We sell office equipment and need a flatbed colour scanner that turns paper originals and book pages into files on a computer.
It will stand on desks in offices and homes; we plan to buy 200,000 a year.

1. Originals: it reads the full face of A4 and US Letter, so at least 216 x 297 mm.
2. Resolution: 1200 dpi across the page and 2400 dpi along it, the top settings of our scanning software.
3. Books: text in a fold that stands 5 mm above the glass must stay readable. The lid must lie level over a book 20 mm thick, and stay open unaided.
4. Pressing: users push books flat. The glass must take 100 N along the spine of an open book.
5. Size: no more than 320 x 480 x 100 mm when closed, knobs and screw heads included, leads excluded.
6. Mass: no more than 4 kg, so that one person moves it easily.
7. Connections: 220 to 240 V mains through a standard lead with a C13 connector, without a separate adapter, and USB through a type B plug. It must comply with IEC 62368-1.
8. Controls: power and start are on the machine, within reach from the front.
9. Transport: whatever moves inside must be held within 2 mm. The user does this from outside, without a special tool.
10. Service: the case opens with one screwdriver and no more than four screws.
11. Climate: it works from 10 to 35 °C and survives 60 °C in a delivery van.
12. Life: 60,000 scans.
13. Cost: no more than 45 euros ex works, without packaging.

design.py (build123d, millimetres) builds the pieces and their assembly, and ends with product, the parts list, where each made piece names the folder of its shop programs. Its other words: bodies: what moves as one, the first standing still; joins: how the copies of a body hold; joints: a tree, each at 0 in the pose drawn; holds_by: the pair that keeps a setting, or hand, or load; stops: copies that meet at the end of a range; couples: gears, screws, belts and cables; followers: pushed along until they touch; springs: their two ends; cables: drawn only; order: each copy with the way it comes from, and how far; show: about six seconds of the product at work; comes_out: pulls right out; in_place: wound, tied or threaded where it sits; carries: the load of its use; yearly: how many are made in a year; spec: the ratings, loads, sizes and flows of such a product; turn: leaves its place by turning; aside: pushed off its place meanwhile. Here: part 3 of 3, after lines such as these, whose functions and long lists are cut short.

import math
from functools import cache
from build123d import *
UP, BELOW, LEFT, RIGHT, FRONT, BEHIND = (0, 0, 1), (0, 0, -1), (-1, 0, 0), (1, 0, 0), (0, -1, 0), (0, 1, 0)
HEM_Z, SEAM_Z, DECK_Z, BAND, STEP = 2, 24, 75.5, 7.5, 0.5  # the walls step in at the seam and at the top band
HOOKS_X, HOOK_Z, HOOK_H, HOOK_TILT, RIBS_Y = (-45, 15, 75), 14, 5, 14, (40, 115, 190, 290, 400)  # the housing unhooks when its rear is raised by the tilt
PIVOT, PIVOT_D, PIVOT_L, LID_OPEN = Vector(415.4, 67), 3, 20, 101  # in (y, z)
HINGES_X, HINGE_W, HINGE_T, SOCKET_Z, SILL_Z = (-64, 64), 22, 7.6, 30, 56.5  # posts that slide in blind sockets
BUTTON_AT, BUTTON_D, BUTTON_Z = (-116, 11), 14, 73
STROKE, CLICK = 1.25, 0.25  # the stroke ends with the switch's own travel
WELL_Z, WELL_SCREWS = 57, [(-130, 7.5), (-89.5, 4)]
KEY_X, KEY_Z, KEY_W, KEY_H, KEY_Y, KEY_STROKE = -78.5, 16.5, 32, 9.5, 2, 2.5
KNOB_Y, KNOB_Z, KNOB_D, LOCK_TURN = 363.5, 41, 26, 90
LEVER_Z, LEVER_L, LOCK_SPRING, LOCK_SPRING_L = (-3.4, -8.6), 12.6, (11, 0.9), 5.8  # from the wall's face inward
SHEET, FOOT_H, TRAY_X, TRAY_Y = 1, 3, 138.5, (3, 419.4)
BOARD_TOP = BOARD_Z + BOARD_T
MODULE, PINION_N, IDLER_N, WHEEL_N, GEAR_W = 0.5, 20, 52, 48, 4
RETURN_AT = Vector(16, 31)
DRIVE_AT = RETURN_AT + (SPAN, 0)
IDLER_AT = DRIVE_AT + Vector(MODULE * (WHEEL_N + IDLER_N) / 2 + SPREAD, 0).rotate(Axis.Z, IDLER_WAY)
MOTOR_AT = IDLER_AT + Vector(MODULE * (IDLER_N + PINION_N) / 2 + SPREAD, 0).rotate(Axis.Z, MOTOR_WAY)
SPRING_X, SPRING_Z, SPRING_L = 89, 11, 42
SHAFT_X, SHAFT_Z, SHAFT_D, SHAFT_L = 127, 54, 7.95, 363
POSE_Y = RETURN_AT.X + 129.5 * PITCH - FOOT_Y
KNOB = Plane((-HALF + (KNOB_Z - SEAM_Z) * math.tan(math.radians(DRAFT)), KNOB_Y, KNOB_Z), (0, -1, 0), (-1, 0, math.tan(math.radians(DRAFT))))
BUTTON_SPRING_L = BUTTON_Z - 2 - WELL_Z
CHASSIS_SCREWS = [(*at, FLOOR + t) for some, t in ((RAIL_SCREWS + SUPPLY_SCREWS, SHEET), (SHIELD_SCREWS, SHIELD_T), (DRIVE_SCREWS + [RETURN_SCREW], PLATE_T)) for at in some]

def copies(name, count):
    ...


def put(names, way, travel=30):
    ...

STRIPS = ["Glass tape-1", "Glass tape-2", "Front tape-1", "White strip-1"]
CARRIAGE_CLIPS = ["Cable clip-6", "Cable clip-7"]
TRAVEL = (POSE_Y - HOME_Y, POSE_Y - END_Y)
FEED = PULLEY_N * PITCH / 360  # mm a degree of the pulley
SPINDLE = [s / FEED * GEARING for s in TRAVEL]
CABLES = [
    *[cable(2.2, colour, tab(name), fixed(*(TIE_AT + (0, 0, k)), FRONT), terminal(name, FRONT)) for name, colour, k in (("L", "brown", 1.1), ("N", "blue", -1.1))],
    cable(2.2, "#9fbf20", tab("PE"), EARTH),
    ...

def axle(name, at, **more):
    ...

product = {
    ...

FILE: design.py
    "joints": [
        {"name": "lift", "type": "slide", "on": "frame", "moves": "hinges", "at": (0, PIVOT.X, PIVOT.Y), "axis": UP, "range": [0, DECK_Z - SOCKET_Z], "comes_out": True},  # for books, or to take the lid off
        {"name": "lid", "type": "hinge", "on": "hinges", "moves": "lid", "at": (0, PIVOT.X, PIVOT.Y), "axis": LEFT, "range": [0, LID_OPEN]},
        axle("motor", MOTOR_AT, range=SPINDLE), axle("idler", IDLER_AT), axle("drive pulley", DRIVE_AT), axle("return pulley", RETURN_AT),
        {"name": "scan", "type": "slide", "on": "frame", "moves": "carriage", "at": (SHAFT_X, POSE_Y, SHAFT_Z), "axis": FRONT, "range": TRAVEL},
        {"name": "lock", "type": "hinge", "on": "frame", "moves": "lock", "at": KNOB.origin, "axis": KNOB.z_dir, "range": [0, LOCK_TURN], "holds_by": ["Lock knob-1", "Housing-1"]},
        {"name": "start", "type": "slide", "on": "frame", "moves": "button", "at": (*BUTTON_AT, BUTTON_Z), "axis": BELOW, "range": [0, STROKE]},
        {"name": "click", "type": "slide", "on": "frame", "moves": "plunger", "at": (*BUTTON_AT, BOARD_TOP + 5), "axis": BELOW, "range": [0, CLICK]},
        {"name": "power", "type": "slide", "on": "frame", "moves": "key", "at": (KEY_X, KEY_Y, KEY_Z), "axis": BEHIND, "range": [0, KEY_STROKE]},
    ],
    "stops": [
        {"joint": "lift", "at": 0, "between": ["Hinge-1", "Housing-1"]},
        {"joint": "lid", "at": 0, "between": ["Mat-1", "Glass-1"]}, {"joint": "lid", "at": LID_OPEN, "between": ["Lid-1", "Hinge-1"]},
        {"joint": "scan", "at": TRAVEL[0], "between": ["Bush-2", "Drive bracket-1"]}, {"joint": "scan", "at": TRAVEL[1], "between": ["Bush-1", "Return bracket-1"]},
        *[{"joint": "lock", "at": at, "between": ["Lock knob-1", "Housing-1"]} for at in (0, LOCK_TURN)],
        {"joint": "start", "at": 0, "between": ["Start button-1", "Button surround-1"]}, {"joint": "start", "at": STROKE, "between": ["Start button-1", "Start switch plunger-1"]},
    ],
    "couples": [
        {"follows": "idler", "drive": "motor", "ratio": -PINION_N / IDLER_N, "between": ["Idler gear-1", "Pinion-1"]},
        {"follows": "drive pulley", "drive": "idler", "ratio": -IDLER_N / WHEEL_N, "between": ["Drive pulley-1", "Idler gear-1"]},
        {"follows": "return pulley", "drive": "drive pulley", "between": ["Return pulley-1", "Drive pulley-1"], "belt": "Belt-1"},
        {"follows": "scan", "drive": "drive pulley", "ratio": FEED, "between": ["Carriage-1", "Drive pulley-1"], "belt": "Belt-1"},
    ],
    "followers": [{"joint": "click", "between": ["Start switch plunger-1", "Start button-1"], "toward": -1}],
    "springs": [
        {"copy": "Button spring-1", "from": ["frame", (*BUTTON_AT, WELL_Z)], "to": ["button", (*BUTTON_AT, WELL_Z + BUTTON_SPRING_L)]},
        {"copy": "Lock spring-1", "from": ["lock", KNOB.offset(LEVER_Z[1]).origin], "to": ["frame", KNOB.offset(LEVER_Z[1] + LOCK_SPRING_L).origin]},
        {"copy": "Belt spring-1", "from": ["frame", (SPRING_X, TRAY_Y[0] + SHEET, SPRING_Z)], "to": ["frame", (SPRING_X, TRAY_Y[0] + SHEET + SPRING_L, SPRING_Z)]},
    ],
    "cables": CABLES,
    "carries": [{"on": ["Glass-1"], "newtons": 25}],
    "spec": {"size": [287, 427, 90], "volts": 230, "watts": 25,
             "loads": [{"on": "Glass-1", "newtons": 100, "way": BELOW}],  # a book pressed flat
             "work": [{"drive": "motor", "by": "motor", "out": "scan", "travel": 297, "newtons": 3, "rated": 30}]},
    "order": [
        put("Base-1", UP), put(copies("Standoff", 6), BELOW), put(copies("Foot", 4), BELOW), put(copies("Cable clip", 5), UP),
        put("Rail-1", UP), put("Slide strip-1", UP),
        {"group": "supply", "steps": [put("Supply bracket-1", UP), put("Power supply-1", LEFT), put("Terminal cover-1", LEFT), put(copies("Supply screw", 2), RIGHT)]}, put("@supply", UP, 70),  # the leads are screwed on before the cover
        put("Mains inlet-1", BEHIND, 45), put(copies("Tab receptacle", 2), FRONT), put("Earth washer-1", UP), put("Earth tag-1", UP), put("Earth screw-1", UP), {"put": ["Cable tie-1"], "in_place": "tied"},
        {"group": "panel", "steps": [put("Panel board-1", UP), put(["Start switch-1", "Start switch plunger-1"], UP), put(["Power switch-1", "Power switch stem-1"], UP), put("Ready LED-1", UP), put("Power key-1", FRONT)]}, put("@panel", UP),
        {"put": ["Main board-1"], "path": [(0, -3, 0), (0, 0, 45)]}, put(copies("Board screw", 6), UP), put("Main shield-1", UP),
        {"group": "drive", "steps": [put("Drive bracket-1", UP), put(copies("Gear pin", 2), RIGHT), put(["Stepper motor-1", "Motor shaft-1"], LEFT), put(copies("Motor screw", 4), RIGHT), put("Pinion-1", RIGHT),
                                     put("Idler gear-1", RIGHT), put("Pinion retainer-1", RIGHT), put("Drive pulley-1", RIGHT), put("Pulley flange-1", RIGHT), put(copies("E-ring", 2), UP, 8)]}, put("@drive", UP, 70),
        {"group": "tensioner", "steps": [put("Return bracket-1", UP), put("Gear pin-3", RIGHT), put("Return pulley-1", RIGHT), put("Pulley flange-2", RIGHT), put("E-ring-3", UP, 8)]}, put("@tensioner", UP, 70),
        put(copies("Chassis washer", len(CHASSIS_SCREWS)), UP), put(copies("Chassis screw", len(CHASSIS_SCREWS) - 1), UP),
        {"group": "optics", "steps": [
            put("Carriage-1", UP), put("Lens insert-1", UP), put("Bush-1", FRONT), put("Bush-2", BEHIND), put(CARRIAGE_CLIPS, BELOW),
            put("First mirror-1", UP, 45), put("Fourth mirror-1", UP, 45), put(["Second mirror-1", "Third mirror-1"], UP), put("Lens-1", BEHIND, 55),
            {"group": "sensor", "steps": [put("Sensor board-1", UP), put("Line sensor-1", FRONT)]}, put("@sensor", BEHIND), put(copies("Sensor washer", 2), BEHIND), put(copies("Sensor screw", 2), BEHIND),
            put("Lens screw-1", UP),  # once a jig has slid the lens into focus on the sensor's live signal
            put("Inverter-1", UP, 45), put(copies("Inverter screw", 2), UP, 45),
            {"group": "light", "steps": [put("Carriage cover-1", UP), put(["Lamp-1", *copies("Lamp cap", 2)], UP), put("Reflector-1", UP)]},
            put("@light", UP), put(copies("Cover screw", 2), UP)]},  # the lamp is plugged into the inverter before the cover goes down
        put("@optics", UP, 70), put("Guide shaft-1", FRONT, 390), put("Shaft washer-1", BEHIND, 15), put("Shaft nut-1", BEHIND, 15),
        # The belt is laid over the pulleys. The return bracket's screw is entered loose before that, and tightened here, once the spring pulls
        {"put": ["Belt-1"], "in_place": "threaded"}, put("Belt spring-1", UP), put(f"Chassis screw-{len(CHASSIS_SCREWS)}", UP), put("Belt clamp-1", RIGHT),
        {**put("Front panel-1", UP), "aside": {name: (0, 1.5, 0) for name in ("Power key-1", "Power switch stem-1")}},  # the key is held in meanwhile
        {"group": "top", "steps": [
            put("Housing-1", UP), put(STRIPS, BELOW, 80), put("Glass-1", BELOW, 80), put(copies("Glass ledge", 2), BELOW, 80), put(copies("Ledge screw", 8), BELOW, 80),
            put("Light guide-1", UP, 70), put("Button spring-1", UP), put("Start button-1", UP, 70), put("Button surround-1", UP), put(copies("Surround screw", 2), BELOW, 60),
            put("Lock knob-1", KNOB.z_dir), put("Lock spring-1", -KNOB.z_dir), put("Lock lever-1", -KNOB.z_dir), put("Lock screw-1", -KNOB.z_dir)]},
        {**put("@top", UP, 90), "turn": {"at": (0, 0, SEAM_Z), "axis": RIGHT, "angle": HOOK_TILT}}, put(copies("Housing screw", 2), BEHIND),
        {"group": "cover", "steps": [put("Lid-1", UP), put(copies("Hinge", 2), BELOW), put("Hinge pin-1", LEFT), put("Hinge pin-2", RIGHT), put("Mat-1", BELOW), put("Badge-1", UP)]}, put("@cover", UP, 50),
    ],
    "show": [
        {"move": {"power": KEY_STROKE}, "seconds": 0.3}, {"move": {"lid": LID_OPEN, "motor": SPINDLE[0]}, "seconds": 1.2}, {"light": True, "seconds": 0.2},
        {"move": {"start": STROKE}, "seconds": 0.2}, {"move": {"start": 0}, "seconds": 0.2},
        {"move": {"motor": SPINDLE[1]}, "seconds": 2.2, "steady": True}, {"move": {"motor": SPINDLE[0], "lid": 0}, "seconds": 1.3}, {"move": {"power": 0, "lock": LOCK_TURN}, "seconds": 0.6},
    ],
}
